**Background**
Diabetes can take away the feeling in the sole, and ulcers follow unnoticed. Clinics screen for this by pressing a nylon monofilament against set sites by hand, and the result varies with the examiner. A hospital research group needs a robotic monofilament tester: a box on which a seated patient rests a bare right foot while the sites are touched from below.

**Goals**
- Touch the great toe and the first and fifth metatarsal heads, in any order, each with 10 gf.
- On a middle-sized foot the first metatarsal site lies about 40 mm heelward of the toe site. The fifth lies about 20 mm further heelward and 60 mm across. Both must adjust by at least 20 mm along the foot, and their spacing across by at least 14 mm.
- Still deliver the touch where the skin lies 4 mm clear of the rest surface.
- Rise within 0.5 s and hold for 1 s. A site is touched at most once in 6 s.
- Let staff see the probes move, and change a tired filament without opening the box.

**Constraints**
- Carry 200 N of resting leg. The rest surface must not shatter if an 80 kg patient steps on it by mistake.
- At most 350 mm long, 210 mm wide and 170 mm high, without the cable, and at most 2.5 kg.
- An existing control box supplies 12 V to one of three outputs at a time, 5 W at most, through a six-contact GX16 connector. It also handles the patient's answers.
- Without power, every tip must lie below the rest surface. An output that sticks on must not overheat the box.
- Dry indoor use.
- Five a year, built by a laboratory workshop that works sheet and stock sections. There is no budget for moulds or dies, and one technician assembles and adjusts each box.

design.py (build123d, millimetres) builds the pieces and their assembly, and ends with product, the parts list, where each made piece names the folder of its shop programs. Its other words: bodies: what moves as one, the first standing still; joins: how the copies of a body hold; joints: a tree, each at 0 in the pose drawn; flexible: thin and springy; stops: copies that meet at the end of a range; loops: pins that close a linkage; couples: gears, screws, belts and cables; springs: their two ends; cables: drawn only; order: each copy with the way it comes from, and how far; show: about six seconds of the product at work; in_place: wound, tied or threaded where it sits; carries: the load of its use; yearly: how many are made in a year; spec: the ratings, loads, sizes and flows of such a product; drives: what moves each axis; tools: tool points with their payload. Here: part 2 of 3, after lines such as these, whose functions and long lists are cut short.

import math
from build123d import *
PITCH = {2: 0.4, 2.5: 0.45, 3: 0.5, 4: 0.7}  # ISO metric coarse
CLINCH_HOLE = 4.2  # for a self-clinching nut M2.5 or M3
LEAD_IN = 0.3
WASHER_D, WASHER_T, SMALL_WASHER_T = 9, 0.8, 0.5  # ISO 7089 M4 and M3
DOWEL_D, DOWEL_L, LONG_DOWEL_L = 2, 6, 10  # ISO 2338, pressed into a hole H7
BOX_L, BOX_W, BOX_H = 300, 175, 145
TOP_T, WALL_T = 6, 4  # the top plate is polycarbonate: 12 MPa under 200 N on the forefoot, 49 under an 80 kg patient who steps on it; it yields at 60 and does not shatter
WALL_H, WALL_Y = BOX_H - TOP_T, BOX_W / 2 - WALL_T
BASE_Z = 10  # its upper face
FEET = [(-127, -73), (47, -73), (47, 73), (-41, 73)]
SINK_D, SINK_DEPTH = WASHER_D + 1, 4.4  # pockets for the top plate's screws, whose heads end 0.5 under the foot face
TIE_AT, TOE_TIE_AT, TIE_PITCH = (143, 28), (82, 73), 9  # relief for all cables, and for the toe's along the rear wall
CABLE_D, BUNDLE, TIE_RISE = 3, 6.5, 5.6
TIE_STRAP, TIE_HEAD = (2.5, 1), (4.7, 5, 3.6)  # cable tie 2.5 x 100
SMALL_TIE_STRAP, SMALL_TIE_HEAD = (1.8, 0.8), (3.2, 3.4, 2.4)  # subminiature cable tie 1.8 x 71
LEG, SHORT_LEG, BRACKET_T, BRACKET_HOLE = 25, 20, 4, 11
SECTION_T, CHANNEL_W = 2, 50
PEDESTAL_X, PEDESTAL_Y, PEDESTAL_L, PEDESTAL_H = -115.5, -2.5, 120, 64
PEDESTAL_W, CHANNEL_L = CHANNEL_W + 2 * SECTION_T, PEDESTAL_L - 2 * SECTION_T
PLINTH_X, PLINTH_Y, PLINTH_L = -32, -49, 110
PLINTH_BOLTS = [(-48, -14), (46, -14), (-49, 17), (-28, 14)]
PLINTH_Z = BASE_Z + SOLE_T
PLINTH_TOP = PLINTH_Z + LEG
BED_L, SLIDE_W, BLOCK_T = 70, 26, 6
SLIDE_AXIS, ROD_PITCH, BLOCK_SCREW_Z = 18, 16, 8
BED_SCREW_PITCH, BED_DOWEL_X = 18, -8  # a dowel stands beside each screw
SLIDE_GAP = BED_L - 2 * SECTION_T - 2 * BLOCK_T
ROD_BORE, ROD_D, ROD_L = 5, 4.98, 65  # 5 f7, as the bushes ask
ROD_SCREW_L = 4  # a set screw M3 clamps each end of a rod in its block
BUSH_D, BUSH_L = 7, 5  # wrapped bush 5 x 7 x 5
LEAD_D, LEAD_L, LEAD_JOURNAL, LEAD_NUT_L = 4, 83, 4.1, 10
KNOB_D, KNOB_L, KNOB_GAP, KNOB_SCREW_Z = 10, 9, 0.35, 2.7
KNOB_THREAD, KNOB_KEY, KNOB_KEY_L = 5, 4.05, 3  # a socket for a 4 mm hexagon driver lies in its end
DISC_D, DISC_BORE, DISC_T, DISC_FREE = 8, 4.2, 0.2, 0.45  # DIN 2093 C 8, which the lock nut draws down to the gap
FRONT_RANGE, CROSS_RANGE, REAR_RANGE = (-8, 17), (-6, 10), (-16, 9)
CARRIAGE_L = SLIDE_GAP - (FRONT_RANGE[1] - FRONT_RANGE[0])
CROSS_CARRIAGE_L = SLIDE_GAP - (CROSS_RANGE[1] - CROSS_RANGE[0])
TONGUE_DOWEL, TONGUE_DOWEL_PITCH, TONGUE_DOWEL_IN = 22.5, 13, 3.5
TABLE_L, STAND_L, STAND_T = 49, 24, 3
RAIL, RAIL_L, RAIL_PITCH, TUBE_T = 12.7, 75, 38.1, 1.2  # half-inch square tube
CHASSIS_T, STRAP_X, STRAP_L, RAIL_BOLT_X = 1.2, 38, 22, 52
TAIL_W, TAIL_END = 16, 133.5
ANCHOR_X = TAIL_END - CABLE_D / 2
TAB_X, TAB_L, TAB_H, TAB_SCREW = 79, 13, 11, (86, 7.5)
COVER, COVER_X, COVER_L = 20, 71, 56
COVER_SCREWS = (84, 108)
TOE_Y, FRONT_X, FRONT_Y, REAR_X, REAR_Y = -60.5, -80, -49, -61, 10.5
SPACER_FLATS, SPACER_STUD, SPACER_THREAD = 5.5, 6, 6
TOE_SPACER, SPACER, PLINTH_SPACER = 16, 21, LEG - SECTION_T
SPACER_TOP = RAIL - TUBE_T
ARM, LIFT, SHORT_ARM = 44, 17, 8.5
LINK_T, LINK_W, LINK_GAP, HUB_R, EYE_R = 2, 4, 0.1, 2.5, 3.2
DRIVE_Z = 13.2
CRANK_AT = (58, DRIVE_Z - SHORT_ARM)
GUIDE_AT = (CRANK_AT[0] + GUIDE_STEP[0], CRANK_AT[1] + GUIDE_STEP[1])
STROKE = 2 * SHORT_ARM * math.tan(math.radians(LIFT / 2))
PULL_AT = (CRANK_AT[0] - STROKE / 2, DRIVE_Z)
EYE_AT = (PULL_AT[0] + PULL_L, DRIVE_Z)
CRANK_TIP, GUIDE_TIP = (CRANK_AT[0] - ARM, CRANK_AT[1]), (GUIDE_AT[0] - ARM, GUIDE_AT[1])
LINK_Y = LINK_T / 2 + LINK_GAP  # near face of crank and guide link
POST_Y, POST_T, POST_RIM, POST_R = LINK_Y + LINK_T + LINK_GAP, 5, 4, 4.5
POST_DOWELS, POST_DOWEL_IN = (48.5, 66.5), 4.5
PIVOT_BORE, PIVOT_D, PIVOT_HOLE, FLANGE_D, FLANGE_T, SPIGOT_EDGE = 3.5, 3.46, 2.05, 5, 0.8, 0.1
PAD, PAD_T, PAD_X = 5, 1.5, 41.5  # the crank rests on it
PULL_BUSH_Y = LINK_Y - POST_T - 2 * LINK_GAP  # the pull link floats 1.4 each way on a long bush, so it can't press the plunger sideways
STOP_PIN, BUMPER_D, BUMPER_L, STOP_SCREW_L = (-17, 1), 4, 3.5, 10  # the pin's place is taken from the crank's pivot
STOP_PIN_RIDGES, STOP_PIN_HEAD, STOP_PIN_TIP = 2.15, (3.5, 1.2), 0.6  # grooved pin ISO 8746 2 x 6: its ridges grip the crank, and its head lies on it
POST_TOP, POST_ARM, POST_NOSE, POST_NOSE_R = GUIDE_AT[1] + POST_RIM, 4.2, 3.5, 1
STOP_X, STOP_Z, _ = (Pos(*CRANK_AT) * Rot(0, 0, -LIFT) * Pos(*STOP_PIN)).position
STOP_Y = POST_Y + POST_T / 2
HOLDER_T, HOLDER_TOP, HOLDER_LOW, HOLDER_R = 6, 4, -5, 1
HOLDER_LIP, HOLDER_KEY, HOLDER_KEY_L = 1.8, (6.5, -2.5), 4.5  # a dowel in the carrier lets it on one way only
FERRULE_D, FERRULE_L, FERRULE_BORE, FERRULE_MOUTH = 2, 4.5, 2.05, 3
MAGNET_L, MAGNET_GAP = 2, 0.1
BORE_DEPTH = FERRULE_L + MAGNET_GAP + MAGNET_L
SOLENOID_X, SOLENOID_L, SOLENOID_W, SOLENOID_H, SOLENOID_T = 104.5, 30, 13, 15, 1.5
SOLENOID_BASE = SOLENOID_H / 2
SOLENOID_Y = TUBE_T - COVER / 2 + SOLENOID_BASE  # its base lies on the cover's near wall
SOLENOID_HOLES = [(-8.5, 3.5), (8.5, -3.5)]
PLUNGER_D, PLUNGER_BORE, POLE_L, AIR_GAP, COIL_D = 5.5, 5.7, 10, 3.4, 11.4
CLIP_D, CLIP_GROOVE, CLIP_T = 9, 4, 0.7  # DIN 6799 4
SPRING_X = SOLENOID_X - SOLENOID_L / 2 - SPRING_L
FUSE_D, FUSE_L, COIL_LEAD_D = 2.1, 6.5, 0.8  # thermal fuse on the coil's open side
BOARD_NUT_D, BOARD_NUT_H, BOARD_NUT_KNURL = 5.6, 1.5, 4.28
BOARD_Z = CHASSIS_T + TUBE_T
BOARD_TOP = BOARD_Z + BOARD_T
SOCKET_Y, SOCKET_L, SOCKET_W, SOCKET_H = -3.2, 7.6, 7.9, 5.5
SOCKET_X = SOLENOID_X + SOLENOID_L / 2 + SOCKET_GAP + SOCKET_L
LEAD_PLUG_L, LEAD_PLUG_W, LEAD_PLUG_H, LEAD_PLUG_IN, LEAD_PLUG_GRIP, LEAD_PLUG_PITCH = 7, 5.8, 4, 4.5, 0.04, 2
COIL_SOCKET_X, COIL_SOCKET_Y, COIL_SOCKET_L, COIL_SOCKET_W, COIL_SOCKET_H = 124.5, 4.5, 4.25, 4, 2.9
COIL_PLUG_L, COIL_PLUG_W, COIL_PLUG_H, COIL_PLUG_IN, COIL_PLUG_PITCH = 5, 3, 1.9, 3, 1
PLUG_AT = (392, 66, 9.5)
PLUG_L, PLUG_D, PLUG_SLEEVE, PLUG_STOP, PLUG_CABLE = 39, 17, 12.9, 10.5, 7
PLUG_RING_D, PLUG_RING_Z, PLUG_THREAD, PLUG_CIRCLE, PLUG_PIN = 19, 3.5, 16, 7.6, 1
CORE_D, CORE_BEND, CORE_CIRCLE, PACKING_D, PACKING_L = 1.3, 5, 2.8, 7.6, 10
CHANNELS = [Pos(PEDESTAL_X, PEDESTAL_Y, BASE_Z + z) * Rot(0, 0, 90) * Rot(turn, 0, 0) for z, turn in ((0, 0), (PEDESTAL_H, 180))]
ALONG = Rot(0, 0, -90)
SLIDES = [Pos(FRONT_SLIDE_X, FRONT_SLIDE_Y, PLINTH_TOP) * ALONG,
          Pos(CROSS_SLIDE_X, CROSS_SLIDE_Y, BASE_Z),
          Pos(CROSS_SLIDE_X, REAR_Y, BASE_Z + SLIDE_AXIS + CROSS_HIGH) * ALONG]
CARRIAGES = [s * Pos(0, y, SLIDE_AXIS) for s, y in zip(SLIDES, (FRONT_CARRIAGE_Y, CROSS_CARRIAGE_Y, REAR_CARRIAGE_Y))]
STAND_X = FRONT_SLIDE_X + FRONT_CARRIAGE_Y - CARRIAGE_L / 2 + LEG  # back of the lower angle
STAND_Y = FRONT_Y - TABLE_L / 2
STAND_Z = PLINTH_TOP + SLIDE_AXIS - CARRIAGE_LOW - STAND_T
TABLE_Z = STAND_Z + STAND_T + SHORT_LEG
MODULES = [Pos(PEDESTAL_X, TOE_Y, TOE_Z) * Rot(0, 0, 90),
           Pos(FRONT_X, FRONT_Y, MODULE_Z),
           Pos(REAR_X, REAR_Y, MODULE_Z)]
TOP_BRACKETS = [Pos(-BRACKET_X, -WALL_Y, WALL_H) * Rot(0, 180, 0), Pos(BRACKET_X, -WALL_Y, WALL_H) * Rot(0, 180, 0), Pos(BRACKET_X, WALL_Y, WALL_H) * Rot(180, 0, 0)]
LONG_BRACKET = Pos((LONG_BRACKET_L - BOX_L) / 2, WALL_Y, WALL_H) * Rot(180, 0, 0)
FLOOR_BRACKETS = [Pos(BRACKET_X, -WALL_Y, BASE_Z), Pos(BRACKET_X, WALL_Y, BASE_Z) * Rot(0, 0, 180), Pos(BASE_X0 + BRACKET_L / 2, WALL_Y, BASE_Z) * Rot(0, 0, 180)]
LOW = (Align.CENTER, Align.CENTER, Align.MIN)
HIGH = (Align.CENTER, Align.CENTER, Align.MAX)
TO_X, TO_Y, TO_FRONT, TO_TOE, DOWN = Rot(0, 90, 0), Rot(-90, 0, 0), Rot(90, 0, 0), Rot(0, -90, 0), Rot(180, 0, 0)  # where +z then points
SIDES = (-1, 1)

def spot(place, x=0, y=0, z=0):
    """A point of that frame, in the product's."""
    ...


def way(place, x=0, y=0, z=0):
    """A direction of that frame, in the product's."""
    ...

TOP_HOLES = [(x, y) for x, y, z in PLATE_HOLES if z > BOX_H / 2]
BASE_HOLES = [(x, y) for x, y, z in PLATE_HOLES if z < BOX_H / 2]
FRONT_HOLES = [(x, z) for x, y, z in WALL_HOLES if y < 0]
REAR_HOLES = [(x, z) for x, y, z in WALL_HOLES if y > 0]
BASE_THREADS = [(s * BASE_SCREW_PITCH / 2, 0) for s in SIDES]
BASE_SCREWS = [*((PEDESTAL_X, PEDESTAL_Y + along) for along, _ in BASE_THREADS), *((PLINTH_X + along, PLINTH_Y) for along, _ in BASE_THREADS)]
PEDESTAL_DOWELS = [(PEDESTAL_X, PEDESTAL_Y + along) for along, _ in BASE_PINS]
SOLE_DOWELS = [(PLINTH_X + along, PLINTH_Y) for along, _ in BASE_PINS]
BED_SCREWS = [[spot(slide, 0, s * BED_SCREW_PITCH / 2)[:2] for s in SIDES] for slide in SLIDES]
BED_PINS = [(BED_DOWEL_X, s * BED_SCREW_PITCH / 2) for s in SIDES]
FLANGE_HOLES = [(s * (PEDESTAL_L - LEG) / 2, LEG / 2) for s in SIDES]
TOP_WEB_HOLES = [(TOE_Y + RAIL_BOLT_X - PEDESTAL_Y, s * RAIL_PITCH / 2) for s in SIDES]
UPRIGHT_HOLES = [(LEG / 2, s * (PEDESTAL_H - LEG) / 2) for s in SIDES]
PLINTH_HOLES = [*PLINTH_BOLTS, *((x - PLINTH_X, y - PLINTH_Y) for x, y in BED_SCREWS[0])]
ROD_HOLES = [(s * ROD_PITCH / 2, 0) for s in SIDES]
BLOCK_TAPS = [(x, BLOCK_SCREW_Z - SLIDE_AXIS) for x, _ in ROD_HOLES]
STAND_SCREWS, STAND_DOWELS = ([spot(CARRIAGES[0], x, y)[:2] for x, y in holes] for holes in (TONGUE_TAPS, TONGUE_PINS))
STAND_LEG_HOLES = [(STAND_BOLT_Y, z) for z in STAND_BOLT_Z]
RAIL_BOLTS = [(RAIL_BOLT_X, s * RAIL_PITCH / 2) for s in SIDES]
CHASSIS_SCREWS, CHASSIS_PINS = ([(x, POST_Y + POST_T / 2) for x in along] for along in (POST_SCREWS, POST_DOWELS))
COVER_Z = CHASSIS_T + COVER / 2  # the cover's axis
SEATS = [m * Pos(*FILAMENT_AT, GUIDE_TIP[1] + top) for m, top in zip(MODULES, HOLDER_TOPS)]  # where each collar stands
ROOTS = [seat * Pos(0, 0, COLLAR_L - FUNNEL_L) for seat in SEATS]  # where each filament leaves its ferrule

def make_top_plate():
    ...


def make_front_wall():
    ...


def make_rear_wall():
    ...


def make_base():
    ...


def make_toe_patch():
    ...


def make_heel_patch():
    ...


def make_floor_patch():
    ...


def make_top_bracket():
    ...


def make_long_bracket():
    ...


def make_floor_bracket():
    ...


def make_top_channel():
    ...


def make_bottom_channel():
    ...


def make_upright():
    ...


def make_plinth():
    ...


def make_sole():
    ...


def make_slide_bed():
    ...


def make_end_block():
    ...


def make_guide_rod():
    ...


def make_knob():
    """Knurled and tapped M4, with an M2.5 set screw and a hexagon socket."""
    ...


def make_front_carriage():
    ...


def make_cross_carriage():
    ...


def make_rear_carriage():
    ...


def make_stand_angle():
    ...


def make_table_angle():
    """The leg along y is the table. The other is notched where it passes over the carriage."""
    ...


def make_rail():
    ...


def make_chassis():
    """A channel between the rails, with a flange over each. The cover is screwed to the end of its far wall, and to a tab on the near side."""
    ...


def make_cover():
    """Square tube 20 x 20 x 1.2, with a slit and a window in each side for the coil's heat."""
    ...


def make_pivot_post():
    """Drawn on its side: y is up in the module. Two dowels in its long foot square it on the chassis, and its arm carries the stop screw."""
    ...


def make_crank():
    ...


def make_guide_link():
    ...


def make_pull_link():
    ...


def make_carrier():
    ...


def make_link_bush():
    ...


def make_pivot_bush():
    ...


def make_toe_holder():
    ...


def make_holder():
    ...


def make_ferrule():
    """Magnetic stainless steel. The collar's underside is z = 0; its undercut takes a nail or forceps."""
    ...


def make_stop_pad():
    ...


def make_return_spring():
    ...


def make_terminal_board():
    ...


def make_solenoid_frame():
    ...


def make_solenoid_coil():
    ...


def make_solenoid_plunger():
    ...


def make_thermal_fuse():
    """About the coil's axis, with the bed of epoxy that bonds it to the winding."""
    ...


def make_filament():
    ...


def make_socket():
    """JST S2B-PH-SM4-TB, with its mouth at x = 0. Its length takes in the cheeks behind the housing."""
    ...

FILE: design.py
def make_lead_plug():
    """JST PHR-2."""
    with BuildPart() as plug:
        Box(LEAD_PLUG_L, LEAD_PLUG_W + LEAD_PLUG_GRIP, LEAD_PLUG_H, align=(Align.MIN, Align.CENTER, Align.CENTER))
        Box(LEAD_PLUG_L, 1.8, LEAD_PLUG_H / 2 + 0.5, align=(Align.MIN, Align.CENTER, Align.MIN))  # the key
    return plug.part


def make_coil_socket():
    """JST SM02B-SRSS-TB, with its mouth at x = 0."""
    with BuildPart() as socket:
        Box(COIL_SOCKET_L, COIL_SOCKET_W, COIL_SOCKET_H, align=(Align.MAX, Align.CENTER, Align.MIN))
        with Locations((0, 0, COIL_SOCKET_H / 2)):
            Box(COIL_PLUG_IN, COIL_PLUG_W, COIL_PLUG_H, align=(Align.MAX, Align.CENTER, Align.CENTER), mode=Mode.SUBTRACT)
            Box(COIL_PLUG_IN, 1, COIL_SOCKET_H, align=(Align.MAX, Align.CENTER, Align.MIN), mode=Mode.SUBTRACT)  # the keyway
    return socket.part


def make_coil_plug():
    """JST SHR-02V-S, crimped to the coil's leads."""
    with BuildPart() as plug:
        Box(COIL_PLUG_L, COIL_PLUG_W + LEAD_PLUG_GRIP, COIL_PLUG_H, align=(Align.MIN, Align.CENTER, Align.CENTER))
        Box(COIL_PLUG_L, 0.8, COIL_PLUG_H / 2 + 0.3, align=(Align.MIN, Align.CENTER, Align.MIN))  # the key
    return plug.part


def make_plug_body():
    back = PLUG_STOP + 3.7
    with BuildPart() as body:
        Cylinder(PLUG_SLEEVE / 2, back, align=LOW)
        with Locations((0, 0, PLUG_STOP + 0.2)):  # keeps the ring on
            Cylinder(PLUG_SLEEVE / 2 + 0.7, 1.3, align=LOW)
        with Locations((0, PLUG_SLEEVE / 2 - 0.2, 0)):  # the key
            Box(1.8, 0.9, PLUG_STOP, align=LOW)
        with BuildSketch(Plane.XZ):
            Polygon((0, back), (PLUG_D / 2, back), (PLUG_D / 2, PLUG_L - 11), (PLUG_CABLE / 2 + 2, PLUG_L - 8), (PLUG_CABLE / 2 + 2, PLUG_L), (0, PLUG_L), align=None)
        revolve(axis=Axis.Z)
        with Locations((0, 0, PLUG_L - 3.5)):  # the cable clamp
            Box(PLUG_D, 5, 5)
        Hole(PLUG_CABLE / 2)
        Cylinder(PLUG_SLEEVE / 2 - 0.7, back, align=LOW, mode=Mode.SUBTRACT)
    return body.part


def make_plug_ring():
    with BuildPart() as ring:
        with BuildSketch(Plane.XY.offset(PLUG_RING_Z)):
            Circle(PLUG_RING_D / 2)
            with PolarLocations(PLUG_RING_D / 2, 30, start_angle=6):  # the grip
                Rectangle(0.7, 0.8, mode=Mode.SUBTRACT)
        extrude(amount=PLUG_STOP + 3.6 - PLUG_RING_Z)
        Cylinder(PLUG_THREAD / 2, PLUG_STOP + 1.6, align=LOW, mode=Mode.SUBTRACT)
        Hole(PLUG_SLEEVE / 2 + 0.1)
    return ring.part


def make_plug_insert():
    with BuildPart() as insert:
        with BuildSketch(Plane.XY.offset(0.4)):
            Circle(PLUG_SLEEVE / 2 - 0.7)
            with PolarLocations(PLUG_CIRCLE / 2, 5, start_angle=126):
                Circle(PLUG_PIN / 2, mode=Mode.SUBTRACT)
            Circle(PLUG_PIN / 2, mode=Mode.SUBTRACT)
        extrude(amount=PLUG_STOP + 2)
    return insert.part


# ---------------------------------------------------------------- Standard parts

def sleeve(outside, bore, length):
    with BuildPart() as ring:
        Cylinder(outside / 2, length, align=LOW)
        Hole(bore / 2)
    return ring.part


def pin(d, length, edge):
    """A dowel or a rod magnet, standing on z = 0."""
    with BuildPart() as part:
        Cylinder(d / 2, length, align=LOW)
        chamfer(part.edges().filter_by(GeomType.CIRCLE), edge)
    return part.part


def make_stop_pin():
    """ISO 8746. The head stands on z = 0; the shank has three rolled grooves, with a ridge on each side of them."""
    (across, high), ridge, groove = STOP_PIN_HEAD, 0.07 * DOWEL_D, 0.2 * DOWEL_D
    with BuildPart() as part:
        with BuildSketch():
            Circle(DOWEL_D / 2)
            for side in SIDES:
                with PolarLocations(STOP_PIN_RIDGES / 2 - ridge, 3, start_angle=17 * side - 90):
                    Circle(ridge)
            with PolarLocations(DOWEL_D / 2, 3, start_angle=-90):
                Rectangle(groove, groove, rotation=45, mode=Mode.SUBTRACT)
        extrude(amount=STOP_PIN_TIP - DOWEL_L)
        with Locations((0, 0, -DOWEL_L)):
            Cone(0.38 * DOWEL_D, 0.49 * DOWEL_D, STOP_PIN_TIP, align=LOW)
        with BuildSketch(Plane.XZ):
            with BuildLine():
                TangentArc((0, high), (across / 2, 0), tangent=(1, 0))
                Polyline((across / 2, 0), (0, 0), (0, high))
            make_face()
        revolve(axis=Axis.Z)
    return part.part


def standoff(length):
    """The hexagon stands on z = 0, with the stud below it."""
    undercut = 1.5 * PITCH[3]
    with BuildPart() as part:
        Cylinder(0.59 * SPACER_FLATS, length, align=LOW)
        chamfer(part.edges().filter_by(GeomType.CIRCLE), 0.45)
        with BuildSketch():
            RegularPolygon(SPACER_FLATS / 2, 6, major_radius=False)
        extrude(amount=length, mode=Mode.INTERSECT)
        with Locations((0, 0, length)):
            Cylinder(3 / 2, SPACER_THREAD, align=HIGH, mode=Mode.SUBTRACT)
        Cylinder(3 / 2 - 0.65 * PITCH[3], undercut, align=HIGH)
        with Locations((0, 0, -undercut)):
            Cylinder(3 / 2, SPACER_STUD - undercut, align=HIGH)
        chamfer(part.edges().group_by(Axis.Z)[0], LEAD_IN)
    return part.part


def make_slide_bush():
    with BuildPart() as bush:
        Cylinder(BUSH_D / 2, BUSH_L, align=LOW)
        Hole(ROD_BORE / 2)
        chamfer(bush.edges().filter_by(GeomType.CIRCLE), 0.2)
    return bush.part


def pan_screw(d, length):
    """ISO 7045, with its cross recess."""
    across, high = {2: (4, 1.6), 2.5: (5, 2.1), 3: (5.6, 2.4), 4: (8, 3.1)}[d]
    with BuildPart() as screw:
        Cylinder(across / 2, high, align=LOW)
        fillet(screw.edges().sort_by(Axis.Z)[-1], 0.55 * high)
        Cylinder(d / 2, length, align=HIGH)
        chamfer(screw.edges().sort_by(Axis.Z)[0], 0.12 * d)
        with BuildSketch(Plane.XY.offset(high)):
            Rectangle(0.9 * d, 0.2 * d)
            Rectangle(0.2 * d, 0.9 * d)
        extrude(amount=-high / 2, mode=Mode.SUBTRACT)
    return screw.part


def cap_screw(d, length):
    """ISO 4762."""
    across, key = {3: (5.5, 2.5), 4: (7, 3)}[d]
    with BuildPart() as screw:
        Cylinder(across / 2, d, align=LOW)
        Cylinder(d / 2, length, align=HIGH)
        chamfer([screw.edges().sort_by(Axis.Z)[i] for i in (0, -1)], 0.1 * d)
        with BuildSketch(Plane.XY.offset(d)):
            RegularPolygon(key / 2, 6, major_radius=False)
        extrude(amount=-0.55 * d, mode=Mode.SUBTRACT)
    return screw.part


def set_screw(d, length):
    """ISO 4026."""
    key = {2: 0.9, 2.5: 1.3, 3: 1.5}[d]
    with BuildPart() as screw:
        Cylinder(d / 2, length, align=HIGH)
        chamfer(screw.edges().sort_by(Axis.Z)[0], 0.12 * d)
        with BuildSketch():
            RegularPolygon(key / 2, 6, major_radius=False)
        extrude(amount=-0.4 * length, mode=Mode.SUBTRACT)
    return screw.part


def nut(d, collar=0):
    """ISO 4032; with a collar, ISO 10511."""
    flats, high = {2: (4, 1.6), 3: (5.5, 2.4), 4: (7, 3.2)}[d]
    with BuildPart() as part:
        with BuildSketch():
            RegularPolygon(flats / 2, 6, major_radius=False)
        extrude(amount=high)
        if collar:
            Cylinder(flats / 2 - 0.2, high + collar, align=LOW)
        Hole(d / 2)
    return part.part


def clinch_nut(d):
    with BuildPart() as part:
        Cylinder(6.3 / 2, 1.5, align=LOW)
        Cylinder(CLINCH_HOLE / 2, 0.9, align=HIGH)
        Hole(d / 2)
    return part.part


def make_board_nut():
    with BuildPart() as part:
        Cylinder(BOARD_NUT_D / 2, BOARD_NUT_H, align=LOW)
        Cylinder(BOARD_NUT_KNURL / 2, BOARD_NUT_H, align=HIGH)
        Hole(3 / 2)
    return part.part


def make_disc_spring():
    with BuildPart() as disc:
        with BuildSketch(Plane.XZ):
            Polygon((DISC_D / 2, 0), (DISC_D / 2, DISC_T), (DISC_BORE / 2, DISC_FREE), (DISC_BORE / 2, DISC_FREE - DISC_T), align=None)
        revolve(axis=Axis.Z)
    return disc.part


def tie(span, wall, rise, strap, head, head_at):
    """Drawn shut through a wall that stands on z = 0, and over what rises above it."""
    middle, (wide, thick) = wall + rise - span / 2, strap
    with BuildPart() as part:
        with BuildSketch(Plane.YZ):
            for grow, mode in ((thick, Mode.ADD), (0, Mode.SUBTRACT)):
                with Locations((0, middle)):
                    Circle(span / 2 + grow, mode=mode)
                    Rectangle(span + 2 * grow, middle + grow, align=(Align.CENTER, Align.MAX), mode=mode)
        extrude(amount=wide / 2, both=True)
        with Locations(head_at):
            Box(*head, align=HIGH)
    return part.part


def make_cable_tie():
    return tie(BUNDLE, WALL_T, TIE_RISE, TIE_STRAP, TIE_HEAD, Pos(0, BUNDLE / 2))


def make_toe_tie():
    return tie(BUNDLE, WALL_T, CABLE_D, TIE_STRAP, TIE_HEAD, Pos(0, BUNDLE / 2))


def make_module_tie():
    return tie(CABLE_D, CHASSIS_T, CABLE_D, SMALL_TIE_STRAP, SMALL_TIE_HEAD, Pos(0, CABLE_D / 2, CHASSIS_T + SMALL_TIE_HEAD[1] / 2) * TO_FRONT)


def make_clip():
    with BuildPart() as clip:
        with BuildSketch():
            Circle(CLIP_D / 2)
            Circle(CLIP_GROOVE / 2, mode=Mode.SUBTRACT)
            Rectangle(CLIP_D, 0.85 * CLIP_GROOVE, align=(Align.MIN, Align.CENTER), mode=Mode.SUBTRACT)
        extrude(amount=CLIP_T)
    return clip.part


def make_lead_screw():
    with BuildPart() as rod:
        Cylinder(LEAD_D / 2, LEAD_L, align=HIGH)
        chamfer(rod.edges().filter_by(GeomType.CIRCLE), 0.1 * LEAD_D)
    return rod.part


def side_on(at, y):
    """In a module: a piece drawn on its side at (x, z), with its z = 0 face at y and its thickness toward the viewer."""
    return Pos(at[0], y, at[1]) * TO_FRONT


def from_behind(at, y):
    return Pos(at[0], y, at[1]) * TO_Y


if __name__ == "__main__":
    top_bracket, floor_bracket, upright = make_top_bracket(), make_floor_bracket(), make_upright()
    slide_bed, end_block, guide_rod, knob, slide_bush = make_slide_bed(), make_end_block(), make_guide_rod(), make_knob(), make_slide_bush()
    rail, chassis, cover, pivot_post, stop_pad = make_rail(), make_chassis(), make_cover(), make_pivot_post(), make_stop_pad()
    crank, guide_link, pull_link, carrier = make_crank(), make_guide_link(), make_pull_link(), make_carrier()
    link_bush, pivot_bush, low_holder, filament = make_link_bush(), make_pivot_bush(), make_holder(), make_filament()
    solenoid_frame, solenoid_coil, solenoid_plunger = make_solenoid_frame(), make_solenoid_coil(), make_solenoid_plunger()
    return_spring, clip, board, board_nut, socket, lead_plug = make_return_spring(), make_clip(), make_terminal_board(), make_board_nut(), make_socket(), make_lead_plug()
    m2 = {length: pan_screw(2, length) for length in (5, 8, 14)}
    m3 = {length: pan_screw(3, length) for length in (3, 6, 8, 10)}
    tab_screw, upright_screw, box_screw, plate_screw = pan_screw(2.5, 4), cap_screw(3, 6), cap_screw(4, 12), pan_screw(4, 8)
    knob_screw, rod_screw, stop_screw, stop_nut = set_screw(2.5, 3), set_screw(3, ROD_SCREW_L), set_screw(2, STOP_SCREW_L), nut(2)
    m2_nut, m3_nut, lock_nut, m3_clinch, tab_nut = nut(2, collar=0.6), nut(3), nut(4, collar=1.8), clinch_nut(3), clinch_nut(2.5)
    m3_washer, m4_washer, disc_spring, lead_screw = sleeve(7, 3.2, SMALL_WASHER_T), sleeve(WASHER_D, 4.3, WASHER_T), make_disc_spring(), make_lead_screw()
    toe_spacer, spacer, plinth_spacer = standoff(TOE_SPACER), standoff(SPACER), standoff(PLINTH_SPACER)
    dowel, long_dowel, grooved_pin = pin(DOWEL_D, DOWEL_L, 0.2), pin(DOWEL_D, LONG_DOWEL_L, 0.2), make_stop_pin()
    ferrule, magnet, bumper, module_tie = make_ferrule(), pin(FERRULE_D, MAGNET_L, 0.15), sleeve(BUMPER_D, DOWEL_D, BUMPER_L), make_module_tie()
    thermal_fuse, coil_socket, coil_plug = make_thermal_fuse(), make_coil_socket(), make_coil_plug()

    under = BASE_Z - WALL_T
    plate_seats = [Pos(x, y, BOX_H - SINK_DEPTH) for x, y in TOP_HOLES]
    box_seats = [*(Pos(x, y, under) * DOWN for x, y in BASE_HOLES),
                 *(side_on(at, -BOX_W / 2) for at in FRONT_HOLES), *(from_behind(at, BOX_W / 2) for at in REAR_HOLES)]
    corners = [Pos(PEDESTAL_X + sx * PEDESTAL_W / 2, PEDESTAL_Y + sy * PEDESTAL_L / 2, BASE_Z + PEDESTAL_H / 2) * turn
               for sx, sy, turn in ((-1, -1, Rot()), (1, -1, Rot(0, 180, 0)), (-1, 1, Rot(180, 0, 0)), (1, 1, Rot(0, 0, 180)))]
    near_ends = [s * from_behind((0, SLIDE_AXIS), BED_L / 2) for s in SLIDES]
    knobs = [end * Pos(0, 0, WASHER_T + KNOB_GAP) for end in near_ends]
    far_ends = [s * side_on((0, SLIDE_AXIS), -BED_L / 2) for s in SLIDES]
    rail_tops = [m * Pos(x, y, RAIL + CHASSIS_T) for m in MODULES for x, y in RAIL_BOLTS]
    solenoids = [m * Pos(SOLENOID_X, SOLENOID_Y, DRIVE_Z) for m in MODULES]
    link_back, post_back = LINK_Y + LINK_T, POST_Y + POST_T
    link_seats = [from_behind(at, link_back + LINK_GAP) for at in (CRANK_TIP, GUIDE_TIP)]
    pivot_seats = [*(from_behind(at, post_back + LINK_GAP) for at in (CRANK_AT, GUIDE_AT)), side_on(PULL_AT, PULL_BUSH_Y)]
    tab_seats = [side_on(TAB_SCREW, -COVER / 2 - CHASSIS_T), from_behind(TAB_SCREW, (RAIL_PITCH - RAIL) / 2)]
    stop_pin = (CRANK_AT[0] + STOP_PIN[0], CRANK_AT[1] + STOP_PIN[1])
    plug_place = Pos(*PLUG_AT) * TO_TOE

    assembly = Compound(children=[
        Pos(0, 0, under) * make_base(),  # Base-1
        Pos(0, 0, WALL_H) * make_top_plate(),  # Top plate-1
        side_on((0, 0), -WALL_Y) * make_front_wall(),  # Front wall-1
        side_on((0, 0), BOX_W / 2) * make_rear_wall(),  # Rear wall-1
        side_on((0, 0), -BOX_W / 2) * make_toe_patch(),  # Toe patch-1
        side_on((0, 0), -BOX_W / 2) * make_heel_patch(),  # Heel patch-1
        side_on((0, 0), -BOX_W / 2) * make_floor_patch(),  # Floor patch-1
        *[place * top_bracket for place in TOP_BRACKETS],  # Top bracket
        LONG_BRACKET * make_long_bracket(),  # Long bracket-1
        *[place * floor_bracket for place in FLOOR_BRACKETS],  # Floor bracket
        *[seat * m4_washer for seat in box_seats + plate_seats],  # Box washer
        *[seat * Pos(0, 0, WASHER_T) * box_screw for seat in box_seats],  # Box screw
        *[seat * Pos(0, 0, WASHER_T) * plate_screw for seat in plate_seats],  # Plate screw
        *[Pos(x, y, BASE_Z) * m3[10] for x, y in FEET],  # Foot screw
        *[Pos(x, y, under) * DOWN * m3_washer for x, y in FEET],  # Foot washer
        *[Pos(x, y, under - SMALL_WASHER_T) * DOWN * m3_nut for x, y in FEET],  # Foot nut
        Pos(*TIE_AT, under) * make_cable_tie(),  # Cable tie-1
        Pos(*TOE_TIE_AT, under) * make_toe_tie(),  # Toe tie-1

        CHANNELS[0] * make_bottom_channel(),  # Bottom channel-1
        CHANNELS[1] * make_top_channel(),  # Top channel-1
        *[corner * upright for corner in corners],  # Upright
        *[corner * Pos(0, y, z) * TO_TOE * upright_screw for corner in corners for y, z in UPRIGHT_HOLES],  # Upright screw
        *[c * Rot(0, 0, turn) * side_on(at, CHANNEL_W / 2 - SECTION_T) * m3_clinch for c in CHANNELS for turn in (0, 180) for at in FLANGE_HOLES],  # Upright nut
        *[c * Pos(x, y, SECTION_T) * m3_clinch for c, holes in zip(CHANNELS, (BASE_THREADS, TOP_WEB_HOLES)) for x, y in holes],  # Web nut
        *[Pos(x, y, BASE_Z + SECTION_T) * DOWN * dowel for x, y in PEDESTAL_DOWELS],  # Pedestal dowel
        Pos(PLINTH_X, PLINTH_Y, BASE_Z) * make_sole(),  # Sole-1
        *[Pos(x, y, PLINTH_Z + SECTION_T) * DOWN * long_dowel for x, y in SOLE_DOWELS],  # Sole dowel
        Pos(PLINTH_X, PLINTH_Y, PLINTH_Z + LEG / 2) * make_plinth(),  # Plinth-1
        *[Pos(PLINTH_X + x, PLINTH_Y + y, PLINTH_Z) * plinth_spacer for x, y in PLINTH_HOLES],  # Plinth spacer
        *[Pos(PLINTH_X + x, PLINTH_Y + y, PLINTH_TOP) * m3_washer for x, y in PLINTH_BOLTS],  # Plinth washer
        *[Pos(PLINTH_X + x, PLINTH_Y + y, PLINTH_TOP + SMALL_WASHER_T) * m3[8] for x, y in PLINTH_BOLTS],  # Plinth screw
        *[Pos(x, y, under) * DOWN * m3_washer for x, y in BASE_SCREWS + BED_SCREWS[1]],  # Base washer
        *[Pos(x, y, under - SMALL_WASHER_T) * DOWN * m3[8] for x, y in BASE_SCREWS],  # Base screw
        *[Pos(x, y, under - SMALL_WASHER_T) * DOWN * m3_nut for x, y in BED_SCREWS[1]],  # Base nut

        *[s * slide_bed for s in SLIDES],  # Slide bed
        *[s * Pos(x, y, SECTION_T) * DOWN * dowel for s in SLIDES for x, y in BED_PINS],  # Bed dowel
        *[SLIDES[0] * Pos(0, s * BED_SCREW_PITCH / 2, SECTION_T) * m3[8] for s in SIDES],  # Front bed screw
        *[SLIDES[1] * Pos(0, s * BED_SCREW_PITCH / 2, SECTION_T) * m3[10] for s in SIDES],  # Cross bed screw
        *[SLIDES[2] * Pos(0, s * BED_SCREW_PITCH / 2, SECTION_T) * m3[8] for s in SIDES],  # Rear bed screw
        *[s * side_on((0, SLIDE_AXIS), y) * end_block for s in SLIDES for y in (-SLIDE_GAP / 2, SLIDE_GAP / 2 + BLOCK_T)],  # End block
        *[s * Rot(0, 0, turn) * side_on((x, BLOCK_SCREW_Z), -BED_L / 2) * m3[8] for s in SLIDES for turn in (0, 180) for x, _ in BLOCK_TAPS],  # Block screw
        *[s * side_on((x, SLIDE_AXIS), 0) * guide_rod for s in SLIDES for x, _ in ROD_HOLES],  # Guide rod
        *[s * Pos(x, end * (SLIDE_GAP + BLOCK_T) / 2, SLIDE_AXIS + ROD_D / 2 + ROD_SCREW_L) * rod_screw for s in SLIDES for end in SIDES for x, _ in ROD_HOLES],  # Rod screw
        CARRIAGES[0] * make_front_carriage(),  # Front carriage-1
        CARRIAGES[1] * make_cross_carriage(),  # Cross carriage-1
        CARRIAGES[2] * make_rear_carriage(),  # Rear carriage-1
        *[c * Rot(0, 0, turn) * from_behind((x, 0), -length / 2) * slide_bush for c, length in zip(CARRIAGES, (CARRIAGE_L, CROSS_CARRIAGE_L, CARRIAGE_L)) for turn in (0, 180) for x, _ in ROD_HOLES],  # Slide bush
        *[k * Pos(0, 0, KNOB_THREAD) * lead_screw for k in knobs],  # Lead screw
        *[k * knob for k in knobs],  # Knob
        *[k * side_on((0, KNOB_SCREW_Z), -KNOB_D / 2) * knob_screw for k in knobs],  # Knob screw
        *[k * Pos(0, 0, -(KNOB_GAP + DISC_FREE) / 2) * disc_spring for k in knobs],  # Disc spring
        *[end * m4_washer for ends in zip(far_ends, near_ends) for end in ends],  # Thrust washer
        *[end * Pos(0, 0, WASHER_T) * lock_nut for end in far_ends],  # Lock nut

        Pos(STAND_X, STAND_Y, STAND_Z) * Rot(0, 0, 90) * make_stand_angle(),  # Stand angle-1
        Pos(STAND_X - STAND_T, FRONT_Y, TABLE_Z) * ALONG * DOWN * make_table_angle(),  # Table angle-1
        *[Pos(x, y, STAND_Z + STAND_T + TONGUE_DOWEL_IN) * DOWN * dowel for x, y in STAND_DOWELS],  # Stand dowel
        *[Pos(x, y, STAND_Z) * DOWN * m3[8] for x, y in STAND_SCREWS],  # Stand screw

        *[Pos(STAND_X, STAND_Y + y, STAND_Z + z) * TO_X * m3[8] for y, z in STAND_LEG_HOLES],  # Stand bolt
        *[Pos(STAND_X - 2 * STAND_T, STAND_Y + y, STAND_Z + z) * TO_TOE * m3_clinch for y, z in STAND_LEG_HOLES],  # Stand nut

        *[m * chassis for m in MODULES],  # Chassis
        *[m * Pos(0, s * RAIL_PITCH / 2, RAIL / 2) * rail for m in MODULES for s in SIDES],  # Rail
        *[MODULES[0] * Pos(RAIL_BOLT_X, s * RAIL_PITCH / 2, SPACER_TOP - TOE_SPACER) * toe_spacer for s in SIDES],  # Toe spacer
        *[m * Pos(RAIL_BOLT_X, s * RAIL_PITCH / 2, SPACER_TOP - SPACER) * spacer for m in MODULES[1:] for s in SIDES],  # Spacer
        *[top * m3_washer for top in rail_tops],  # Rail washer
        *[top * Pos(0, 0, SMALL_WASHER_T) * m3[8] for top in rail_tops[:2]],  # Toe bolt
        *[top * Pos(0, 0, SMALL_WASHER_T) * m3[8] for top in rail_tops[2:]],  # Rail bolt
        *[MODULES[1] * Pos(RAIL_BOLT_X, s * RAIL_PITCH / 2, SPACER_TOP - SPACER - STAND_T) * DOWN * m3_clinch for s in SIDES],  # Table nut
        *[m * Pos(0, 0, COVER_Z) * cover for m in MODULES],  # Cover
        *[m * Pos(x, 0, 0) * DOWN * m3[6] for m in MODULES for x in COVER_SCREWS],  # Cover screw
        *[m * seat * tab_screw for m in MODULES for seat in tab_seats],  # Tab screw
        *[m * from_behind(TAB_SCREW, y) * tab_nut for m in MODULES for y in (TUBE_T - COVER / 2, COVER / 2)],  # Tab nut
        *[s * solenoid_frame for s in solenoids],  # Solenoid frame
        *[s * solenoid_coil for s in solenoids],  # Solenoid coil
        *[s * solenoid_plunger for s in solenoids],  # Solenoid plunger
        *[s * thermal_fuse for s in solenoids],  # Thermal fuse
        *[s * side_on(at, -SOLENOID_BASE - TUBE_T) * m3[3] for s in solenoids for at in SOLENOID_HOLES],  # Solenoid screw
        *[m * Pos(SPRING_X, SOLENOID_Y, DRIVE_Z) * TO_X * return_spring for m in MODULES],  # Return spring
        *[m * Pos(SPRING_X - CLIP_T, SOLENOID_Y, DRIVE_Z) * TO_X * clip for m in MODULES],  # Spring clip
        *[m * side_on(EYE_AT, SOLENOID_Y - PLUNGER_D / 2) * m2[8] for m in MODULES],  # Plunger screw
        *[m * from_behind(EYE_AT, SOLENOID_Y + PLUNGER_D / 2) * m2_nut for m in MODULES],  # Plunger nut
        *[m * Pos(0, 0, BOARD_Z) * board for m in MODULES],  # Terminal board
        *[m * Pos(x, 0, BOARD_TOP) * board_nut for m in MODULES for x in COVER_SCREWS],  # Board nut
        *[m * Pos(SOCKET_X, SOCKET_Y, BOARD_TOP) * socket for m in MODULES],  # Socket
        *[m * Pos(SOCKET_X - LEAD_PLUG_IN, SOCKET_Y, BOARD_TOP + SOCKET_H / 2) * lead_plug for m in MODULES],  # Lead plug
        *[m * Pos(ANCHOR_X, 0, CHASSIS_T) * ALONG * DOWN * module_tie for m in MODULES],  # Module tie
        *[m * Pos(COIL_SOCKET_X, COIL_SOCKET_Y, BOARD_TOP) * coil_socket for m in MODULES],  # Coil socket
        *[m * Pos(COIL_SOCKET_X - COIL_PLUG_IN, COIL_SOCKET_Y, BOARD_TOP + COIL_SOCKET_H / 2) * coil_plug for m in MODULES],  # Coil plug
        *[m * side_on((0, 0), post_back) * pivot_post for m in MODULES],  # Pivot post
        *[m * Pos(x, y, CHASSIS_T + POST_DOWEL_IN) * DOWN * dowel for m in MODULES for x, y in CHASSIS_PINS],  # Post dowel
        *[m * Pos(x, y, 0) * DOWN * m2[5] for m in MODULES for x, y in CHASSIS_SCREWS],  # Post screw
        *[m * Pos(PAD_X, LINK_Y + LINK_T / 2 - 1, CHASSIS_T) * stop_pad for m in MODULES],  # Stop pad
        *[m * Pos(STOP_X, STOP_Y, STOP_Z + BUMPER_D / 2 + STOP_SCREW_L) * stop_screw for m in MODULES],  # Stop screw
        *[m * Pos(STOP_X, STOP_Y, POST_TOP) * stop_nut for m in MODULES],  # Stop nut
        *[m * side_on(stop_pin, LINK_Y) * grooved_pin for m in MODULES],  # Stop pin
        *[m * side_on(stop_pin, LINK_Y + DOWEL_L - 2 * LINK_GAP) * bumper for m in MODULES],  # Bumper
        *[m * side_on(CRANK_AT, link_back) * crank for m in MODULES],  # Crank
        *[m * side_on(GUIDE_AT, link_back) * guide_link for m in MODULES],  # Guide link
        *[m * side_on(PULL_AT, SOLENOID_Y + LINK_T / 2) * pull_link for m in MODULES],  # Pull link
        *[m * side_on(GUIDE_TIP, LINK_T / 2) * carrier for m in MODULES],  # Carrier
        *[m * seat * pivot_bush for m in MODULES for seat in pivot_seats],  # Pivot bush
        *[m * seat * Pos(0, 0, FLANGE_T) * m2[8] for m in MODULES for seat in pivot_seats],  # Pivot screw
        *[m * seat * link_bush for m in MODULES for seat in link_seats],  # Link bush
        *[m * link_seats[0] * Pos(0, 0, FLANGE_T) * m2[5] for m in MODULES],  # Link screw
        *[m * side_on(GUIDE_TIP, LINK_T / 2) * Pos(*HOLDER_KEY) * dowel for m in MODULES],  # Holder dowel
        MODULES[0] * side_on(GUIDE_TIP, -LINK_T / 2) * make_toe_holder(),  # Toe holder-1
        *[m * side_on(GUIDE_TIP, -LINK_T / 2) * low_holder for m in MODULES[1:]],  # Holder
        *[m * link_seats[1] * Pos(0, 0, FLANGE_T) * m2[14] for m in MODULES],  # Holder screw
        *[m * side_on(GUIDE_TIP, -LINK_T / 2 - HOLDER_T) * m2_nut for m in MODULES],  # Holder nut
        *[seat * Pos(0, 0, -BORE_DEPTH) * magnet for seat in SEATS],  # Magnet
        *[seat * ferrule for seat in SEATS],  # Ferrule
        *[root * filament for root in ROOTS],  # Filament

        plug_place * make_plug_body(),  # Plug body-1
        plug_place * make_plug_ring(),  # Plug ring-1
        plug_place * make_plug_insert(),  # Plug insert-1
        plug_place * Pos(0, 0, PLUG_L - PACKING_L) * sleeve(PACKING_D, CORE_CIRCLE + CORE_D, PACKING_L),  # Plug packing-1
    ])


# ---------------------------------------------------------------- The product

X, Y, Z = [1, 0, 0], [0, 1, 0], [0, 0, 1]
TOEWARD, FORWARD, BELOW = [-1, 0, 0], [0, -1, 0], [0, 0, -1]
PROBES = ["toe", "first metatarsal", "fifth metatarsal"]
MODULE_BODIES = ["frame", "front module", "rear module"]
SLIDE_NAMES, SLIDE_RANGES = ["front", "cross", "rear"], [FRONT_RANGE, CROSS_RANGE, REAR_RANGE]
SLIDE_ON, SLIDE_MOVES = ["frame", "frame", "cross table"], ["front module", "cross table", "rear module"]
CHANNEL_COPIES = ["Bottom channel-1", "Top channel-1"]
CARRIAGE_COPIES = ["Front carriage-1", "Cross carriage-1", "Rear carriage-1"]
HOLDER_COPIES = ["Toe holder-1", "Holder-1", "Holder-2"]
TOUCH = 0.098  # N, of the buckled filament
PULL_OPEN, PULL_TOUCH, PULL_SHUT = 1, 2, 4.2  # N, of the warm solenoid at rest, where the filament meets the sole, and at the upper stop
FEED = -PITCH[LEAD_D] / 360  # mm of slide for a degree of its knob
SOLENOID = "open-frame pull solenoid 12 V, 5 W, frame 30 x 15 x 13, axis 7.5 over the base, stroke 10, forked plunger with 60 degree cone"
GX16 = "GX aviation plug GX16-6, 6 contacts, 7 mm cable, 200 V, 5 A"


def copies(name, first, last=None):
    return [f"{name}-{i}" for i in range(first, (last or first) + 1)]


def of(name, k, each=1):
    """The copies of a piece in module or slide k, which counts from 0."""
    return copies(name, k * each + 1, (k + 1) * each)


def one(name, k):
    return f"{name}-{k + 1}"


def made(name, material, finish):
    return {"folder": name.lower().replace(" ", "_"), "material": material, "finish": finish}


def bought_standoff(length, grams):
    return {"bought": f"male-female hexagon standoff M3 x {length} + {SPACER_STUD}, 5.5 across flats, brass", "material": "brass", "finish": "nickel", "grams": grams, "threads": [
        {"male": True, "d": 3, "pitch": PITCH[3], "from": [0, 0, -1.5 * PITCH[3]], "to": [0, 0, -SPACER_STUD]},
        {"male": False, "d": 3, "pitch": PITCH[3], "from": [0, 0, length], "to": [0, 0, length - SPACER_THREAD]}]}


def module_copies(k):
    singles = ("Chassis", "Cover", "Solenoid frame", "Solenoid coil", "Thermal fuse", "Return spring", "Terminal board", "Socket", "Lead plug", "Coil socket", "Coil plug",
               "Module tie", "Pivot post", "Stop pad", "Stop screw", "Stop nut")
    pairs = ("Rail", "Rail washer", "Cover screw", "Tab screw", "Tab nut", "Solenoid screw", "Board nut", "Post dowel", "Post screw")
    return [one(n, k) for n in singles] + [c for n in pairs for c in of(n, k, 2)]


def linkage_bodies(k):
    p, pivots, screws = PROBES[k], of("Pivot bush", k, 3), of("Pivot screw", k, 3)
    carried = ("Carrier", "Link screw", "Holder dowel", "Holder screw", "Holder nut", "Magnet", "Ferrule", "Filament")
    return {f"{p} plunger": [one(n, k) for n in ("Solenoid plunger", "Spring clip", "Plunger screw", "Plunger nut")],
            f"{p} pull link": [one("Pull link", k)],
            f"{p} crank": [one("Crank", k), one("Stop pin", k), one("Bumper", k), pivots[0], screws[0], pivots[2], screws[2]],
            f"{p} guide": [one("Guide link", k), pivots[1], screws[1]],
            f"{p} carrier": [*(one(n, k) for n in carried), *of("Link bush", k, 2), HOLDER_COPIES[k]]}


def pivot(k, at):
    y = SOLENOID_Y if at in (PULL_AT, EYE_AT) else LINK_Y
    return {"at": spot(MODULES[k], at[0], y, at[1]), "axis": way(MODULES[k], y=1)}


def probe_joints(k):
    p, m, on = PROBES[k], MODULES[k], MODULE_BODIES[k]
    return [{"name": f"{p} probe", "type": "slide", "on": on, "moves": f"{p} plunger", "at": spot(m, SOLENOID_X, SOLENOID_Y, DRIVE_Z), "axis": way(m, x=1), "range": [0, STROKE]},
            {"name": f"{p} pull link", "type": "hinge", "on": f"{p} plunger", "moves": f"{p} pull link", **pivot(k, EYE_AT)},
            {"name": f"{p} crank", "type": "hinge", "on": on, "moves": f"{p} crank", **pivot(k, CRANK_AT), "range": [0, LIFT]},
            {"name": f"{p} guide", "type": "hinge", "on": on, "moves": f"{p} guide", **pivot(k, GUIDE_AT), "range": [0, LIFT]},
            {"name": f"{p} carrier", "type": "hinge", "on": f"{p} crank", "moves": f"{p} carrier", **pivot(k, CRANK_TIP), "range": [-LIFT, 0]}]


def slide_joints(k):
    n, s, (low, high) = SLIDE_NAMES[k], SLIDES[k], SLIDE_RANGES[k]
    line = {"at": spot(s, z=SLIDE_AXIS), "axis": way(s, y=1)}
    return [{"name": f"{n} knob", "type": "hinge", "on": SLIDE_ON[k], "moves": f"{n} knob", **line, "range": [high / FEED, low / FEED], "holds_by": [one("Disc spring", k), of("Thrust washer", k, 2)[1]]},
            {"name": f"{n} slide", "type": "slide", "on": SLIDE_ON[k], "moves": SLIDE_MOVES[k], **line, "range": [low, high]}]


def put(names, direction=None, travel=0):
    step = {"put": [names] if isinstance(names, str) else names}
    return step | {"from": direction, "travel": travel} if direction else step


def module_steps(k):
    """Builds one probe module on the bench."""
    p, m = PROBES[k], MODULES[k]
    front, back, near, far = way(m, x=-1), way(m, x=1), way(m, y=-1), way(m, y=1)
    pivots, screws, tab_screws, tab_nuts = of("Pivot bush", k, 3), of("Pivot screw", k, 3), of("Tab screw", k, 2), of("Tab nut", k, 2)
    return [{"group": f"{p} holder", "steps": [put(HOLDER_COPIES[k]), put(one("Magnet", k), Z, 10)]},
            {"group": f"{p} crank plate", "steps": [put(one("Crank", k)), put(one("Stop pin", k), near, 8), put(one("Bumper", k), far, 6)]},
            {"group": f"{p} carrier plate", "steps": [put(one("Carrier", k)), put(one("Holder dowel", k), near, 8)]},
            {"group": f"{p} linkage", "steps": [
                put(one("Pivot post", k)), put(of("Post dowel", k, 2), BELOW, 8), put(pivots[:2], far, 10), put(f"@{p} crank plate", near, 10), put(one("Guide link", k), near, 10),
                put(screws[:2], far, 12), put(one("Stop screw", k), Z, 10), put(one("Stop nut", k), Z, 5),
                put(of("Link bush", k, 2), far, 10), put(f"@{p} carrier plate", near, 10), put([one("Link screw", k), one("Holder screw", k)], far, 20),
                put(f"@{p} holder", near, 12), put(one("Holder nut", k), near, 5),
                put(one("Pull link", k), near, 10), put(pivots[2], near, 10), put(screws[2], near, 12)]},
            {"group": f"{p} board", "steps": [put(one("Terminal board", k)), put([one("Socket", k), one("Coil socket", k)], Z, 10), put(of("Board nut", k, 2), Z, 10)]},
            {"group": f"{p} solenoid", "steps": [
                put([one(n, k) for n in ("Solenoid frame", "Solenoid coil", "Solenoid plunger")]), put(one("Thermal fuse", k), far, 10),
                put(one("Return spring", k), front, 30), put(one("Spring clip", k), Z, 12)]},
            {"group": f"{p} actuator", "steps": [
                put(one("Cover", k)), {"put": [tab_nuts[0]], "path": [way(m, y=2), way(m, x=-20)]}, put(tab_nuts[1], far, 5),
                put(f"@{p} solenoid", back, 70), put(of("Solenoid screw", k, 2), near, 10), put(f"@{p} board", back, 60), put(one("Coil plug", k), back, 10)]},
            {"group": f"{p} module", "steps": [
                put(one("Chassis", k)), put(one("Stop pad", k), Z, 20), put(f"@{p} linkage", Z, 25), put(of("Post screw", k, 2), BELOW, 10),
                put(f"@{p} actuator", back, 55), put(of("Cover screw", k, 2), BELOW, 10), put(tab_screws[0], near, 10), put(tab_screws[1], far, 10),
                put(one("Plunger screw", k), near, 15), put(one("Plunger nut", k), far, 4)]},
            {"group": f"{p} filament", "steps": [put(one("Ferrule", k)), put(one("Filament", k), Z, 10)]}]


def mount_steps(k, spacers, bolts):
    """The spacers are screwed in, the rails are hung on them, and the module is lowered between the rails."""
    return [put(spacers, Z, 10), put(of("Rail", k, 2), Z, 15), put(f"@{PROBES[k]} module", Z, 30), put(of("Rail washer", k, 2), Z, 5), put(bolts, Z, 12)]


def slide_steps(k):
    """Builds carriage, rods and end blocks on the bench, drops them into the bed, and fits the lead screw."""
    n, s = SLIDE_NAMES[k], SLIDES[k]
    knob_end, far_end = way(s, y=1), way(s, y=-1)
    bushes, blocks, screws, washers = of("Slide bush", k, 4), of("End block", k, 2), of("Block screw", k, 4), of("Thrust washer", k, 2)
    stand = [put(copies("Stand dowel", 1, 2), BELOW, 8), put("Stand angle-1", BELOW, 30), put(copies("Stand screw", 1, 2), BELOW, 12)] if n == "front" else []
    return [{"group": f"{n} runner", "steps": [
                put(CARRIAGE_COPIES[k]), put(bushes[:2], far_end, 10), put(bushes[2:], knob_end, 10), *stand,
                put(of("Guide rod", k, 2), knob_end, 70), put(blocks[0], far_end, 10), put(blocks[1], knob_end, 10)]},
            {"group": f"{n} spindle", "steps": [
                put(one("Lead screw", k)), put(one("Knob", k), knob_end, 12), put(one("Knob screw", k), Z, 8), put(one("Disc spring", k), far_end, 85), put(washers[1], far_end, 85)]},
            put(f"@{n} runner", Z, 40), put(screws[:2], far_end, 12), put(screws[2:], knob_end, 12), put(of("Rod screw", k, 4), Z, 8),
            put(f"@{n} spindle", knob_end, 85), put(washers[0], far_end, 10), put(one("Lock nut", k), far_end, 10)]


def box_screws(first, last, direction):
    return [put(copies("Box washer", first, last), direction, 5), put(copies("Box screw", first, last), direction, 15)]


def base_screws(first, last):
    return [put(copies("Base washer", first, last), BELOW, 5), put(copies("Base screw", first, last), BELOW, 12)]


def lead(k, inside, outside):
    """The black two-core cable of a module: crosswise through the module's tie, in a free loop to the base's, and on to where its sleeve ends."""
    m, body, (y, z) = MODULES[k], MODULE_BODIES[k], TIED[k]
    anchored = [[body, spot(m, ANCHOR_X, LEAVES[k] * along, -CABLE_D / 2), way(m, y=LEAVES[k])] for along in (-SLEEVE_STUB, SLEEVE_STUB)]
    bundle = ["frame", [TIE_AT[0], TIE_AT[1] + y, BASE_Z + z], X]
    return {"d": CABLE_D, "finish": "black rubber", "through": [*anchored, *(["frame", list(p[:3]), *p[3:]] for p in inside), bundle, *(["frame", list(p)] for p in (*outside, SLEEVE_ENDS[k]))]}


def plug_cores(k):
    """Both cores loop from the sleeve's end up round the chassis' tail into the plug, so a pull on the cable ends at the tie."""
    m, body, side = MODULES[k], MODULE_BODIES[k], -LEAVES[k]
    plug, low, high = SOCKET_X - LEAD_PLUG_IN + LEAD_PLUG_L, -CABLE_D / 2, BOARD_TOP + SOCKET_H / 2
    turn, angles = TAIL_W / 2 + 1, [math.radians(a) for a in range(0, 181, 45)]

    def core(pole):
        apart = -side * pole * CORE_D / 2
        x, y, bend = ANCHOR_X + apart, SOCKET_Y + pole * LEAD_PLUG_PITCH / 2, CORE_BEND + apart
        out = plug + bend - x
        radius = math.hypot(out, high - low) / 2
        loop = [(x + out * math.sin(a / 2) ** 2, side * (turn + radius * math.sin(a)), low + (high - low) * math.sin(a / 2) ** 2) for a in angles]
        corner = [(plug + bend * math.cos(a), y + side * bend * (1 - math.sin(a)), high) for a in angles[:2]]
        return [[body, spot(m, x, side * SLEEVE_STUB, low), way(m, y=side)], *([body, spot(m, *at)] for at in loop + corner), [body, spot(m, plug, y, high), way(m, x=-1)]]

    return [{"d": CORE_D, "finish": f"{colour} plastic", "through": core(pole)} for colour, pole in (("red", -1), ("black", 1))]


def coil_leads(k):
    """The red lead runs through the thermal fuse. Both pass the frame's open side and loop into the coil's plug."""
    m, body = MODULES[k], MODULE_BODIES[k]
    side, plug = SOLENOID_Y + (COIL_D + FUSE_D) / 2, COIL_SOCKET_X - COIL_PLUG_IN + COIL_PLUG_L
    front, back = way(m, x=-1), way(m, x=1)

    def at(x, y, z, *heading):
        return [body, spot(m, x, y, z), *heading]

    def into_plug(pole):
        y, z, loop = COIL_SOCKET_Y + pole * COIL_PLUG_PITCH / 2, BOARD_TOP + COIL_SOCKET_H / 2, 3
        return [at(SOLENOID_X + SOLENOID_L / 2, 7.3, DRIVE_Z + pole, back), at(plug, y, z + 2 * loop, back), at(plug + loop, y, z + loop, BELOW), at(plug, y, z, front)]

    leads = [("red", [at(SOLENOID_X - 11, side - 1, DRIVE_Z + 1), at(SOLENOID_X - FUSE_L / 2, side, DRIVE_Z, back)]),
             ("red", [at(SOLENOID_X + FUSE_L / 2, side, DRIVE_Z, back), *into_plug(1)]),
             ("black", [at(SOLENOID_X + 7, side - 1.4, DRIVE_Z - 2), *into_plug(-1)])]
    return [{"d": COIL_LEAD_D, "finish": f"{colour} plastic", "through": path} for colour, path in leads]


def wire(i, finish, *path):
    """One of the six loose cores, from the end of a sleeve into the plug."""
    y, z = (CORE_CIRCLE / 2 * f(math.radians(-60 * i - 60)) for f in (math.cos, math.sin))
    mouth = [PLUG_AT[0] - PLUG_L, PLUG_AT[1] + y, PLUG_AT[2] + z]
    return {"d": CORE_D, "finish": finish, "through": [*(["frame", list(p)] for p in path), ["frame", mouth, X], ["frame", [PLUG_AT[0] - PLUG_STOP - 2.4, *mouth[1:]], X]]}


TIED = [(CABLE_D / 2, CABLE_D / 2), (0, TIE_RISE - CABLE_D / 2), (-CABLE_D / 2, CABLE_D / 2)]  # where each cable lies under the tie
LEAVES, SLEEVE_STUB = (-1, 1, 1), 4  # the side on which each cable leaves its module, and how far its sleeve runs past the tie
SLEEVE_ENDS = [(156, 30, 11.5), (274, 65, 8), (265, 73, 12)]
ALUMINIUM, SHEET, SECTION = "aluminium 6061-T6", "aluminium 5052-H32", "aluminium 6063-T6"
TAN, MILL_FINISH = "#d49a62 plastic", "aluminium"

product = {
    "name": "Robotic",
    "yearly": 5,
    "pieces": {
        "Top plate": made("Top plate", "PC", "clear"),
        "Front wall": made("Front wall", "acrylic", "clear"),
        **{n: made(n, "acrylic", TAN) for n in ("Rear wall", "Base")},  # with the masking paper left on
        **{n: made(n, "card", "#edb77f card") for n in ("Toe patch", "Heel patch", "Floor patch")},
        **{n: made(n, SECTION, MILL_FINISH) for n in ("Top bracket", "Long bracket", "Floor bracket", "Top channel", "Bottom channel", "Upright", "Plinth", "Sole",
                                                       "Slide bed", "Stand angle", "Table angle", "Rail", "Cover")},
        **{n: made(n, SHEET, MILL_FINISH) for n in ("Chassis", "Crank", "Guide link", "Pull link", "Carrier")},
        **{n: made(n, ALUMINIUM, MILL_FINISH) | {"threads": [{"male": False, "d": LEAD_D, "pitch": PITCH[LEAD_D], "from": [0, length / 2, 0], "to": [0, length / 2 - LEAD_NUT_L, 0]}]}
           for n, length in (("Front carriage", CARRIAGE_L), ("Cross carriage", CROSS_CARRIAGE_L), ("Rear carriage", CARRIAGE_L))},
        "Pivot post": made("Pivot post", ALUMINIUM, MILL_FINISH),
        **{n: made(n, ALUMINIUM, "black anodised aluminium") for n in ("End block", "Knob")},
        **{n: made(n, "brass C360", "brass") for n in ("Link bush", "Pivot bush")},
        "Guide rod": made("Guide rod", "stainless steel 304", "steel"),
        **{n: made(n, "ABS", "#e01f2d plastic") for n in ("Holder", "Toe holder")},
        "Ferrule": made("Ferrule", "stainless steel 430", "#e01f2d paint"),
        "Stop pad": made("Stop pad", "rubber EPDM", "black rubber"),
        "Return spring": made("Return spring", "stainless steel 304", "steel"),
        "Terminal board": made("Terminal board", "FR4", "green"),
        "Solenoid frame": {"bought": SOLENOID, "material": "zinc steel", "finish": "zinc steel", "grams": 10, "threads": [
            {"male": False, "d": 3, "pitch": PITCH[3], "from": [x, -SOLENOID_BASE, z], "to": [x, SOLENOID_T - SOLENOID_BASE, z]} for x, z in SOLENOID_HOLES]},
        "Solenoid coil": {"bought": SOLENOID, "material": "copper wire", "finish": "black tape", "grams": 14},
        "Solenoid plunger": {"bought": SOLENOID, "material": "nickel-plated steel", "finish": "steel", "grams": 7.5},
        "Thermal fuse": {"bought": "axial thermal fuse 102 C, 250 V, 1 A, 2.1 x 6.5", "material": "ceramic", "finish": "white ceramic", "grams": 0.15},
        "Filament": {"bought": "Semmes-Weinstein nylon monofilament 10 g, 0.44 x 41, 38 free", "material": "PA6", "finish": "white plastic", "grams": 0.01},
        "Socket": {"bought": "JST PH socket S2B-PH-SM4-TB, 2 pins, 100 V, 2 A", "material": "PA6", "finish": "white plastic", "grams": 0.3},
        "Lead plug": {"bought": "JST PH plug PHR-2, 2 pins, 100 V, 2 A", "material": "PA6", "finish": "white plastic", "grams": 0.15},
        "Coil socket": {"bought": "JST SH socket SM02B-SRSS-TB, 2 pins, 50 V, 1 A", "material": "PA6", "finish": "white plastic", "grams": 0.06},
        "Coil plug": {"bought": "JST SH plug SHR-02V-S, 2 pins, 50 V, 1 A", "material": "PBT", "finish": "white plastic", "grams": 0.04},
        "Toe spacer": bought_standoff(TOE_SPACER, 3.6),
        "Spacer": bought_standoff(SPACER, 4.7),
        "Plinth spacer": bought_standoff(PLINTH_SPACER, 5.1),
        "Thrust washer": {"bought": "ptfe washer M4, 4.3 x 9 x 0.8", "material": "ptfe", "finish": "white plastic", "grams": 0.085},
        "Plug body": {"bought": GX16, "material": "zinc alloy, nickel plated", "finish": "nickel", "grams": 15.2},
        "Plug ring": {"bought": GX16, "material": "zinc alloy, nickel plated", "finish": "nickel", "grams": 5.8},
        "Plug insert": {"bought": GX16, "material": "phenolic", "finish": "black plastic", "grams": 2.4},
        "Slide bush": {"bought": "wrapped composite bush 5 x 7 x 5", "material": "mild steel strip with sintered bronze and PTFE lining", "finish": "tin-plated steel", "grams": 0.71},
        "Plug packing": {"bought": "rubber cable sleeve, bore 4, wall 1.8, 10 long", "material": "rubber", "finish": "black rubber", "grams": 0.3},
        "Disc spring": {"bought": "disc spring DIN 2093 C, 8 x 4.2 x 0.2, 39 N", "material": "spring steel 51CrV4", "finish": "phosphated, dark grey", "grams": 0.06, "flexible": True},
        **{n: {"bought": "cable tie 2.5 x 100, nylon, 80 N", "material": "pa66", "finish": "black plastic", "grams": 0.3, "flexible": True} for n in ("Cable tie", "Toe tie")},
        "Module tie": {"bought": "subminiature cable tie 1.8 x 71, nylon, 36 N", "material": "pa66", "finish": "black plastic", "grams": 0.06},
        "Stop pin": {"bought": "grooved pin 2 x 6, round head, steel, ISO 8746", "material": "mild steel", "finish": "zinc steel", "grams": 0.2},
        "Bumper": {"bought": "neoprene sleeve, bore 1.5, wall 1.2, 3.5 long, stretched over its pin", "material": "rubber CR", "finish": "black rubber", "grams": 0.05},
        "Board nut": {"bought": "broaching nut for circuit boards KF2-M3, knurled shank", "material": "mild steel", "finish": "tin-plated steel", "grams": 0.3,
                      "threads": [{"male": False, "d": 3, "pitch": PITCH[3], "from": [0, 0, BOARD_NUT_H], "to": [0, 0, -BOARD_NUT_H]}]},
        "Box screw": {"bought": "ISO4762 M4x12", "finish": "blackened steel"},
        "Upright screw": {"bought": "ISO4762 M3x6", "finish": "blackened steel"},
        "Solenoid screw": {"bought": "ISO7045 M3x3", "finish": "brass"},
